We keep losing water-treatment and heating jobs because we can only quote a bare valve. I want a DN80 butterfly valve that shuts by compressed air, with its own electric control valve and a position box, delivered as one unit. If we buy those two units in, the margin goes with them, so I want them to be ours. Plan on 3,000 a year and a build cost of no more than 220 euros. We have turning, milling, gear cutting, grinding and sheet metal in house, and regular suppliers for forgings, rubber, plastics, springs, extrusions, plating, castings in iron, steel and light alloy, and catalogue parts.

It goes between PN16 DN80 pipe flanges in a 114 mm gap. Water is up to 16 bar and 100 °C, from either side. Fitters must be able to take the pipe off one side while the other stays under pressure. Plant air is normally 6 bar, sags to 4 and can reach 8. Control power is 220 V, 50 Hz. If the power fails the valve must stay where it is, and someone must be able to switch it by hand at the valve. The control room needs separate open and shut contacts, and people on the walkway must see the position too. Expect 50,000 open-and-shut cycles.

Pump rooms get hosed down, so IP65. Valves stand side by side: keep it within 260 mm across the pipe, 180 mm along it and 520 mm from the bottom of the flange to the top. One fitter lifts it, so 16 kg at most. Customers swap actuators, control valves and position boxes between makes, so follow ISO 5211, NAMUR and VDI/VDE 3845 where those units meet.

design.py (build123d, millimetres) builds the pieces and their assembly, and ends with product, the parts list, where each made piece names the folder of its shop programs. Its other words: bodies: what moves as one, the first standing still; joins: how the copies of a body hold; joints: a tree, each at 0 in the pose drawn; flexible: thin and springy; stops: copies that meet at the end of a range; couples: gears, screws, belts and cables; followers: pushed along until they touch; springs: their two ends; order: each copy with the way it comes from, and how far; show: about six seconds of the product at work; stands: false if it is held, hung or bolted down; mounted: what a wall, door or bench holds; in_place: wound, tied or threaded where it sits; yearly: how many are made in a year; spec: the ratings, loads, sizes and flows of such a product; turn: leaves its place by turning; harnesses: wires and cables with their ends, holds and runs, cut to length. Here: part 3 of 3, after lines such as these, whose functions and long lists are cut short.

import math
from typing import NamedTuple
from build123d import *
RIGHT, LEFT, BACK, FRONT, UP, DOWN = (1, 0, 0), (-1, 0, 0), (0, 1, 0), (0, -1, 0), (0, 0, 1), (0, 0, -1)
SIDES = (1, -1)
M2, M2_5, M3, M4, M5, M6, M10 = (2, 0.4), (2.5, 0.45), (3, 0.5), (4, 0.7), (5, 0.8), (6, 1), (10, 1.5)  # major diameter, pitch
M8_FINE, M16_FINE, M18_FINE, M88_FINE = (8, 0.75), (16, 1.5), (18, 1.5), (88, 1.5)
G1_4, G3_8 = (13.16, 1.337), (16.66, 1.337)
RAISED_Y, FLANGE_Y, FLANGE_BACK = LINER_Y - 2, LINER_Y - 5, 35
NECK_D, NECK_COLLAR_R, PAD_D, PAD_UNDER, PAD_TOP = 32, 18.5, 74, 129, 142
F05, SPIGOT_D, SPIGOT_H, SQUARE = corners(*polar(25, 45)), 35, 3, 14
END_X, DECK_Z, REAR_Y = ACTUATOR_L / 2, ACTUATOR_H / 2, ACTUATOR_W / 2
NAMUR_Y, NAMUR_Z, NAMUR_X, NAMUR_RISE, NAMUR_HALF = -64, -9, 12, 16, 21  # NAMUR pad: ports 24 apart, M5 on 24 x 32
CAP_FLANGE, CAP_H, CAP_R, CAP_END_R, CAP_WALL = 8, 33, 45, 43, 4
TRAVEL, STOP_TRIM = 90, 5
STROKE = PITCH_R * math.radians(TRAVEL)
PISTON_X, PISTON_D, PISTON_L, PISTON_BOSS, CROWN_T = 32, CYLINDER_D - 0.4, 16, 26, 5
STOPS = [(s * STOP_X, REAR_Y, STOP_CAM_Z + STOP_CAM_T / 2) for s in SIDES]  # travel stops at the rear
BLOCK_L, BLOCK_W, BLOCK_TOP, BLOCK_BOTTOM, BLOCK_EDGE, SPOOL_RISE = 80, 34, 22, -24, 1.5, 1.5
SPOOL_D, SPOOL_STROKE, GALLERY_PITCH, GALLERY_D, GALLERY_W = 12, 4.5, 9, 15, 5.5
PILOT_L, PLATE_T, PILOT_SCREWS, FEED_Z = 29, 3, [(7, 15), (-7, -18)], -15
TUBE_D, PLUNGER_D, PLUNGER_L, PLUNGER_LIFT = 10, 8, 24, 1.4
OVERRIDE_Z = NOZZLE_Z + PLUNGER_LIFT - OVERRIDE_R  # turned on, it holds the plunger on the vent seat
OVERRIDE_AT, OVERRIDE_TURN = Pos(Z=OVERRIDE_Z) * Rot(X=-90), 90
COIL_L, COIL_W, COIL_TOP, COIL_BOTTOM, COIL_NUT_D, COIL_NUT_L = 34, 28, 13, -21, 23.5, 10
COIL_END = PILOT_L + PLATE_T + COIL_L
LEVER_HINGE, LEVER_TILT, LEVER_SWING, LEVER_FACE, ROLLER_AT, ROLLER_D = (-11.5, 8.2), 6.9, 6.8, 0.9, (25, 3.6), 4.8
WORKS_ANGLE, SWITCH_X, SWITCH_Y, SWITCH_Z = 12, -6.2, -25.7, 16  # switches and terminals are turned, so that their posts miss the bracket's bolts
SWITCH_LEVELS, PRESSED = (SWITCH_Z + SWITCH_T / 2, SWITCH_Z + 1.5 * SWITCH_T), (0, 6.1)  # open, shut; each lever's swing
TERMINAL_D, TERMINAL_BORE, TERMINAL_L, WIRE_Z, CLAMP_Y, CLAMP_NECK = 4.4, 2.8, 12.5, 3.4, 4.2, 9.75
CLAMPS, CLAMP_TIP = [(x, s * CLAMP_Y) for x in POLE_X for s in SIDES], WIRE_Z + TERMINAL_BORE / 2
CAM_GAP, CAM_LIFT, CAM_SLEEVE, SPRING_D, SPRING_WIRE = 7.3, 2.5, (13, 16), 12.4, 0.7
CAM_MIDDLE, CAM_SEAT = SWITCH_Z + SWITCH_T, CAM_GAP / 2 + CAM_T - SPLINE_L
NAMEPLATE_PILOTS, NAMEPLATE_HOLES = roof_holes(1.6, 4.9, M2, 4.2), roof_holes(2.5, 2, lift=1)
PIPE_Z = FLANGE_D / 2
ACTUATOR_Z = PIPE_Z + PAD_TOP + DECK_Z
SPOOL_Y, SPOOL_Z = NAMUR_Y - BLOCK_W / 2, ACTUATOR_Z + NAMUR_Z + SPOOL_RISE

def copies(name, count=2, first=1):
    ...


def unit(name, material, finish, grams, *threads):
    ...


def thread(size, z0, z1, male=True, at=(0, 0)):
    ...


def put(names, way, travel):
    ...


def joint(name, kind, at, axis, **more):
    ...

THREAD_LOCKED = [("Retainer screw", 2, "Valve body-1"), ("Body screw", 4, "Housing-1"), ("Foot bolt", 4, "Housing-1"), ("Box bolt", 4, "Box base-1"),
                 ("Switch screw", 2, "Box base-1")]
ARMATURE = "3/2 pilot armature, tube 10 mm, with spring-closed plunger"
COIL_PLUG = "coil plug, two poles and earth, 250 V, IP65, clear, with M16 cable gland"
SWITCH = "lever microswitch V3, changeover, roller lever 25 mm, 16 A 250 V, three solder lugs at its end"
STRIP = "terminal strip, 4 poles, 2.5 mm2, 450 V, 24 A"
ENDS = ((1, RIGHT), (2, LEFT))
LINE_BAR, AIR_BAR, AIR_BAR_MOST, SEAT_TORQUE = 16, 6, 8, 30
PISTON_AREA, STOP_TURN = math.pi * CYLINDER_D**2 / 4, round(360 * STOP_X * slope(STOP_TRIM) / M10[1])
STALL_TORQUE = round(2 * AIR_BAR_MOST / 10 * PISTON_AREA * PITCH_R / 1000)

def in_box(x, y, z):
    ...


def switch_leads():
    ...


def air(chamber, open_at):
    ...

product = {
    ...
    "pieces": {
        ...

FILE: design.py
        "Spring washer": unit("spring lock washer M6, DIN 7980, square section, 6.1 x 9.9 x 1.6", "stainless spring steel 301", "stainless steel", 0.6),
        "Earth lock washer": unit("stainless split washer for M4, DIN 127 B", "stainless spring steel 301", "stainless steel", 0.2),
        "Armature tube": unit(ARMATURE, "stainless steel 430", "stainless steel", 22, thread(M8_FINE, COIL_END - 0.5, COIL_END + 7)),
        "Plunger": unit(ARMATURE, "stainless steel 430", "stainless steel", 9),
        "Coil": unit("encapsulated solenoid coil 220 V AC 50 Hz 3.5 VA, IP65", "pa6 over copper", "black plastic", 85,
                     thread(M3, COIL_BOTTOM, COIL_BOTTOM + 8, male=False)),
        "Coil nut": unit("fluted coil nut M8 x 0.75, vented", "PA6", "black plastic", 4, thread(M8_FINE, 0, 8.5, male=False)),
        "Plug gasket": unit("flat gasket for a form A coil plug, 1.5 thick", "rubber NBR", "black rubber", 1.5),
        "Plug shell": unit(COIL_PLUG, "PC", "clear", 12),
        "Plug insert": unit(COIL_PLUG, "PA6-GF30 V0", "black plastic", 11),
        "Plug contact": unit(COIL_PLUG, "brass", "nickel", 3),
        "Plug nut": unit(COIL_PLUG, "PA6", "black plastic", 4),
        "Switch": unit(SWITCH, "PBT-GF30 V0", "black plastic", 6.1),
        "Switch lever": unit(SWITCH, "stainless steel 304", "stainless steel", 0.8),
        "Terminal strip": unit(STRIP, "PA6 V0", "white plastic", 3.5),
        "Terminals": unit(STRIP, "brass", "brass", 3.8, *[thread(M2_5, CLAMP_TIP, CLAMP_TIP + 0.6, False, at) for at in CLAMPS]),
        "Terminal screws": unit(STRIP, "zinc steel", "zinc steel", 1.5, *[thread(M2_5, CLAMP_TIP, CLAMP_NECK, True, at) for at in CLAMPS]),
        "Silencer": unit("short exhaust silencer G1/4, with a rubber flap against hose water", "brass", "nickel", 27, thread(G1_4, 0, -8)),
        "Cable gland": unit("cable gland M16 x 1.5, nylon, IP68, with blind seal", "PA6", "black plastic", 8, thread(M16_FINE, 0, -8)),
        "Blanking plug": unit("blanking plug M16 x 1.5, nylon, IP68", "PA6", "black plastic", 3, thread(M16_FINE, 0, -8)),
    },
    "bodies": {
        "frame": ["Valve body-1"],
        "valve": ["Pinion-1", "Stop cam-1", "Lower O-ring-1", "Upper O-ring-1", "Circlip-1", "Stem-1", "Stem O-ring-1", "Disc-1", "Box shaft-1",
                  "Lower bush-1", "Rotor-1", "Shaft clip-1", "Cam spring-1", *copies("Shaft O-ring"), *copies("Cam hub"), *copies("Hub pin")],
        "spool": ["Spool-1", *copies("Spool O-ring", 6), *copies("Pilot piston"), *copies("Pilot O-ring")],
        **{f"piston {k}": [f"Piston-{k}", f"Piston O-ring-{k}", f"Wear ring-{k}", f"Guide pad-{k}"] for k, _ in ENDS},
        **{f"stop {k}": [f"Stop screw-{k}"] for k, _ in ENDS},
        **{f"lock nut {k}": [f"Stop nut-{k}"] for k, _ in ENDS},
        **{f"override {k}": [f"Override-{k}", f"Override O-ring-{k}"] for k, _ in ENDS},
        **{f"plunger {k}": [f"Plunger-{k}"] for k, _ in ENDS},
        **{f"cam {k}": [f"Switch cam-{k}"] for k in (1, 2)},
        **{f"lever {k}": [f"Switch lever-{k}"] for k in (1, 2)},
    },
    "joins": [
        ["Liner-1", "Valve body-1", "overmould"],
        *[[name, "Valve body-1", "press"] for name in (*copies("Neck bush"), "Foot bush-1")],
        ["Upper bush-1", "Housing-1", "press"], ["Box bush-1", "Box base-1", "press"], ["Box bush-2", "Box cover-1", "press"],
        *[[f"Pilot piston-{k}", "Spool-1", "press"] for k, _ in ENDS],  # on knurled tips
        *[[f"Keeper pin-{k}", f"Pilot housing-{k}", "press"] for k, _ in ENDS],
        *[[name, "Box shaft-1", "press"] for name in copies("Hub pin")],
        *[[name, f"Pilot housing-{k}", "glue"] for k, _ in ENDS for name in copies("Way plug", first=2 * k - 1)],  # thread sealant
        *[[name, "Spool body-1", "glue"] for name in copies("Silencer")],  # thread sealant
        *[[name, host, "glue"] for screw, count, host in THREAD_LOCKED for name in copies(screw, count)],  # medium thread locker
        ["Circlip-1", "Pinion-1", "snap"], ["Label-1", "Box cover-1", "glue"],
    ],
    "joints": [
        # Each stop screw moves its end of the travel by 5 degrees either way; air holds the disc as well as the seat does
        joint("valve", "hinge", [0, 0, ACTUATOR_Z], UP, range=[0, TRAVEL], holds_by=["Disc-1", "Liner-1"]),
        *[joint(f"stop {k}", "screw", [x, y, ACTUATOR_Z + z], BACK, pitch=M10[1], range=[-STOP_TURN, 27 * 360], comes_out=True,
                after={f"lock nut {k}": 360, "valve": TRAVEL / 2}, holds_by=[f"Stop nut-{k}", f"Stop washer-{k}"]) for k, (x, y, z) in enumerate(STOPS, 1)],
        *[joint(f"lock nut {k}", "screw", [x, y, ACTUATOR_Z + z], BACK, on=f"stop {k}", pitch=M10[1], range=[0, 6 * 360], comes_out=True)
          for k, (x, y, z) in enumerate(STOPS, 1)],
        # Pilot air from either plunger drives the spool, and the spool's air drives the pistons
        joint("spool", "slide", [0, SPOOL_Y, SPOOL_Z], LEFT, range=[0, SPOOL_STROKE], holds_by=["Spool O-ring-3", "Spool body-1"]),
        *[joint(f"piston {k}", "slide", [way[0] * PISTON_X, 0, ACTUATOR_Z], way, range=[0, STROKE]) for k, way in ENDS],
        *[joint(f"override {k}", "hinge", [way[0] * (BLOCK_L / 2 + OVERRIDE_Z), SPOOL_Y, SPOOL_Z + BLOCK_TOP], DOWN, range=[0, OVERRIDE_TURN],
                holds_by=[f"Override O-ring-{k}", f"Pilot housing-{k}"]) for k, way in ENDS],
        *[joint(f"plunger {k}", "slide", [way[0] * (BLOCK_L / 2 + PILOT_L), SPOOL_Y, SPOOL_Z], way, range=[0, PLUNGER_LIFT]) for k, way in ENDS],
        *[joint(f"cam {k}", "turn-slide", in_box(0, 0, z), way, on="valve", range={"slide": [0, CAM_LIFT], "turn": [-180, 180]},
                after={f"cam {k}.slide": CAM_LIFT}, holds_by=[f"Switch cam-{k}", f"Cam hub-{k}"]) for k, z, way in zip((1, 2), SWITCH_LEVELS, (UP, DOWN))],
        *[joint(f"lever {k}", "hinge", in_box(SWITCH_X + LEVER_HINGE[0], SWITCH_Y + LEVER_HINGE[1], z), DOWN, range=[-pressed, LEVER_SWING - pressed])
          for k, z, pressed in zip((1, 2), SWITCH_LEVELS, PRESSED)],
    ],
    "stops": [
        {"joint": "valve", "at": 0, "between": ["Stop cam-1", "Stop screw-2"]},
        {"joint": "valve", "at": TRAVEL, "between": ["Stop cam-1", "Stop screw-1"]},
        {"joint": "spool", "at": 0, "between": ["Pilot piston-2", "Spool body-1"]},
        {"joint": "spool", "at": SPOOL_STROKE, "between": ["Pilot piston-1", "Spool body-1"]},
        *[{"joint": f"override {k}", "at": at, "between": [f"Override-{k}", f"Pilot housing-{k}"]} for k, _ in ENDS for at in (0, OVERRIDE_TURN)],
        *[{"joint": f"cam {k}.slide", "at": at, "between": [f"Switch cam-{k}", other]}
          for k in (1, 2) for at, other in ((0, f"Cam hub-{k}"), (CAM_LIFT, f"Switch cam-{3 - k}"))],
    ],
    "springs": [{"copy": "Cam spring-1", "from": ["cam 1", in_box(0, 0, CAM_MIDDLE - CAM_GAP / 2)], "to": ["cam 2", in_box(0, 0, CAM_MIDDLE + CAM_GAP / 2)]}],
    "couples": [{"follows": f"piston {k}", "drive": "valve", "ratio": STROKE / TRAVEL, "between": [f"Piston-{k}", "Pinion-1"]} for k, _ in ENDS],
    "followers": [  # coils lift the plungers too; the return springs lie inside the bought units
        *[{"joint": f"plunger {k}", "between": [f"Plunger-{k}", f"Override-{k}"], "toward": -1} for k, _ in ENDS],
        *[{"joint": f"lever {k}", "between": [f"Switch lever-{k}", f"Switch cam-{k}"], "toward": -1} for k in (1, 2)],
    ],
    "order": [
        {"put": ["Valve body-1"]}, {"put": ["Liner-1"], "in_place": "poured"},  # pressed and vulcanised in the body
        put("Neck bush-1", UP, 100), put("Neck bush-2", UP, 40), put("Foot bush-1", DOWN, 60),  # a shouldered mandrel sets each depth
        put("Disc-1", FRONT, 80),
        {"group": "stem", "steps": [{"put": ["Stem-1"]}, put("Stem O-ring-1", UP, 30)]},
        put("@stem", UP, 215), put("Retainer-1", UP, 25), put(copies("Retainer screw"), UP, 20),
        put("Sealing ring-1", DOWN, 20), put("Bottom plug-1", DOWN, 30),
        {"group": "pinion", "steps": [{"put": ["Pinion-1"]}, put("Lower O-ring-1", DOWN, 15), put("Lower bush-1", DOWN, 15), put("Upper O-ring-1", UP, 30)]},
        *[{"group": f"piston {k}", "steps": [{"put": [f"Piston-{k}"]}, put(f"Piston O-ring-{k}", way, 30), put(f"Wear ring-{k}", way, 25),
                                             put(f"Guide pad-{k}", (0, -way[0], 0), 10)]} for k, way in ENDS],  # grease holds the pad until the bore does
        *[{"group": f"cap {k}", "steps": [{"put": [f"End cap-{k}"]}, put(f"Cap O-ring-{k}", (-way[0], 0, 0), 10)]} for k, way in ENDS],
        {"group": "actuator", "steps": [
            {"put": ["Housing-1"]}, put("Upper bush-1", DOWN, 110), put("Thrust washer-1", DOWN, 110),
            {"put": ["Stop cam-1"], "path": [[0, 0, -20], [110, 0, 0]]}, put("@pinion", DOWN, 135),  # its slot square to the cam's rear face
            put("Thrust washer-2", UP, 25), put("Shim-1", UP, 25), put("Circlip-1", UP, 25),
            *[put(f"@piston {k}", way, 110) for k, way in ENDS],  # both at once, turning the pinion as they mesh
            *[put(f"@cap {k}", way, 20) for k, way in ENDS], *[put(copies("Cap screw", 4, 4 * k - 3), way, 40) for k, way in ENDS],
            *[put(copies(name), BACK, 45) for name in ("Stop screw", "Stop O-ring", "Stop washer", "Stop nut")], put(copies("Stud", 4), DOWN, 15)]},
        put("Centring ring-1", UP, 25), put("@actuator", UP, 40),
        *[{"put": [f"{name}-{k}"], "path": [[0, 0, -15], [6 * x, 0, 0]]} for name in ("Spring washer", "Stud nut") for k, (x, _) in enumerate(F05, 1)],
        {"group": "spool", "steps": [{"put": ["Spool-1"]}, put(copies("Spool O-ring", 3), RIGHT, 50), put(copies("Spool O-ring", 3, 4), LEFT, 50)]},
        *[{"group": f"pilot {k}", "steps": [
            {"put": [f"Pilot housing-{k}"]}, put(f"Way plug-{2 * k - 1}", DOWN, 8), put(f"Way plug-{2 * k}", (0, way[0], 0), 8),
            {"group": f"override {k}", "steps": [{"put": [f"Override-{k}"]}, put(f"Override O-ring-{k}", DOWN, 12)]},
            put(f"@override {k}", UP, 25), put(f"Keeper pin-{k}", way, 20), put(f"Tube O-ring-{k}", way, 10),
            put([f"Armature tube-{k}", f"Plunger-{k}"], way, 15), put(f"Pilot plate-{k}", way, 50)]} for k, way in ENDS],
        {"group": "solenoid valve", "steps": [{"put": ["Spool body-1"]}, put("@spool", RIGHT, 95), *[step for k, way in ENDS for step in (
            put(f"Pilot piston-{k}", way, 10), put(f"Pilot O-ring-{k}", way, 10), put(f"Feed O-ring-{k}", way, 20), put(f"@pilot {k}", way, 20),
            put(copies("Pilot screw", first=2 * k - 1), way, 45), put(f"Coil-{k}", way, 50), put(f"Coil nut-{k}", way, 15), put(f"Plug gasket-{k}", DOWN, 15),
            put([f"Plug shell-{k}", f"Plug insert-{k}", f"Plug nut-{k}", *copies("Plug contact", 3, 3 * k - 2)], DOWN, 15),
            put(f"Plug screw-{k}", DOWN, 45))], put(copies("Port O-ring"), BACK, 10)]},
        put("@solenoid valve", FRONT, 30), put(copies("Body screw", 4), FRONT, 45), put(copies("Silencer"), UP, 15),
        {"group": "box shaft", "steps": [
            {"put": ["Box shaft-1"]}, put("Cam hub-1", UP, 80), put("Hub pin-1", RIGHT, 20),
            *[put(name, UP, 80) for name in ("Switch cam-1", "Cam spring-1", "Switch cam-2", "Cam hub-2")], put("Hub pin-2", RIGHT, 20),
            put("Shaft O-ring-1", DOWN, 15), put("Shaft O-ring-2", UP, 30)]},
        {"group": "cover", "steps": [
            {"put": ["Box cover-1"]}, put("Box bush-2", DOWN, 45), put("Nameplate-1", UP, 25), put("Label-1", FRONT, 20),
            *[put(f"Nameplate screw-{k}", [-v for v in p.along], 10) for k, p in enumerate(NAMEPLATE_PILOTS, 1)],
            *[put(name, UP, 30) for name in ("Rotor-1", "Mask-1", "Dome O-ring-1", "Dome-1")], put(copies("Dome screw", 4), UP, 15)]},
        {"group": "switch box", "steps": [
            {"put": ["Box base-1"]}, put("Box bush-1", UP, 40), put(["Switch-1", "Switch lever-1"], UP, 30), put("@box shaft", UP, 50),
            put("Shaft clip-1", FRONT, 10), put(["Switch-2", "Switch lever-2"], UP, 75), put(copies("Switch screw"), UP, 30),
            *[put([f"Terminal strip-{k}", f"Terminals-{k}", f"Terminal screws-{k}"], UP, 55) for k in (1, 2)], put(copies("Strip screw", 4), UP, 20),
            *[put(f"Earth {name}-{k}", way, 30) for k, way in ((1, UP), (2, LEFT)) for name in ("washer", "lock washer", "screw")],
            *[put(f"Entry seal-{k}", way, 5) for k, way in ENDS], put("Cable gland-1", RIGHT, 15), put("Blanking plug-1", LEFT, 15),
            put("Cover O-ring-1", UP, 65), put("@cover", UP, 70), put("Lock screw-1", UP, 20),
            put("Bridge-1", DOWN, 15), put(copies("Box bolt", 4), DOWN, 30)]},
        put(copies("Foot"), UP, 20), put(copies("Foot bolt", 4), UP, 20), put("@switch box", UP, 30),
        *[step for k, way in ENDS for step in (
            put(copies("Leg washer", first=2 * k - 1), way, 5), put(copies("Leg bolt", first=2 * k - 1), way, 14),
            *[{"put": [nut], "path": [[-8 * way[0], 0, 0], [0, 60 * s * way[0], 0]]} for nut, s in zip(copies("Leg nut", first=2 * k - 1), SIDES)])],
    ],
    "show": [{"move": {"override 1": OVERRIDE_TURN}, "seconds": 0.5}, {"move": {"spool": SPOOL_STROKE}, "seconds": 0.2},
             {"move": {"valve": TRAVEL}, "seconds": 2}, {"move": {"override 1": 0}, "seconds": 0.5},
             {"move": {"override 2": OVERRIDE_TURN}, "seconds": 0.5}, {"move": {"spool": 0}, "seconds": 0.2},
             {"move": {"valve": 0}, "seconds": 2}, {"move": {"override 2": 0}, "seconds": 0.4}],
    "harnesses": [switch_leads()],  # field cables, their fuses and earth wires, and the air line are the installer's
    "spec": {
        "size": [232, 158, 468], "grams": 14000, "volts": 220, "watts": 3.5, "ip": 65,  # 3.5 VA, one coil at a time
        "mates": [*[["Valve body-1", "PN16 flange 80", [0, s * RAISED_Y, PIPE_Z], [0, s, 0]] for s in SIDES],
                  ["Valve body-1", "F05 valve top", [0, 0, PIPE_Z + PAD_TOP], UP], ["Housing-1", "F05 actuator", [0, 0, PIPE_Z + PAD_TOP], DOWN],
                  ["Housing-1", "NAMUR pad", [0, NAMUR_Y, ACTUATOR_Z + NAMUR_Z], FRONT], ["Spool body-1", "NAMUR valve", [0, NAMUR_Y, ACTUATOR_Z + NAMUR_Z], BACK],
                  ["Spool body-1", "G3/8 port", [0, SPOOL_Y, SPOOL_Z + BLOCK_BOTTOM], DOWN], *[[coil, "coil A"] for coil in copies("Coil")]],
        "work": [{"drive": "piston 1", "by": "fluid", "out": "valve", "travel": TRAVEL, "newtons": 1000 * SEAT_TORQUE,
                  "rated": round(AIR_BAR / 10 * PISTON_AREA)}],
        # The stall torque meets the stops at every stroke, and the disc only if it jams
        "loads": [{"in": "Valve body-1", "bar": LINE_BAR}, {"in": "Housing-1", "bar": AIR_BAR_MOST}, {"joint": "valve", "newton_metres": STALL_TORQUE}],
        "flows": [{"of": "water", "bar": LINE_BAR, "in": [0, -FLANGE_Y, PIPE_Z], "out": [0, FLANGE_Y, PIPE_Z], "open": {"valve": TRAVEL}, "shut": {"valve": 0}},
                  air([0, -25, ACTUATOR_Z - 25], SPOOL_STROKE), *[air([s * (END_X + CAP_H / 2), 0, ACTUATOR_Z], 0) for s in SIDES]],
    },
    "stands": False,
    "mounted": ["Valve body-1"],
}
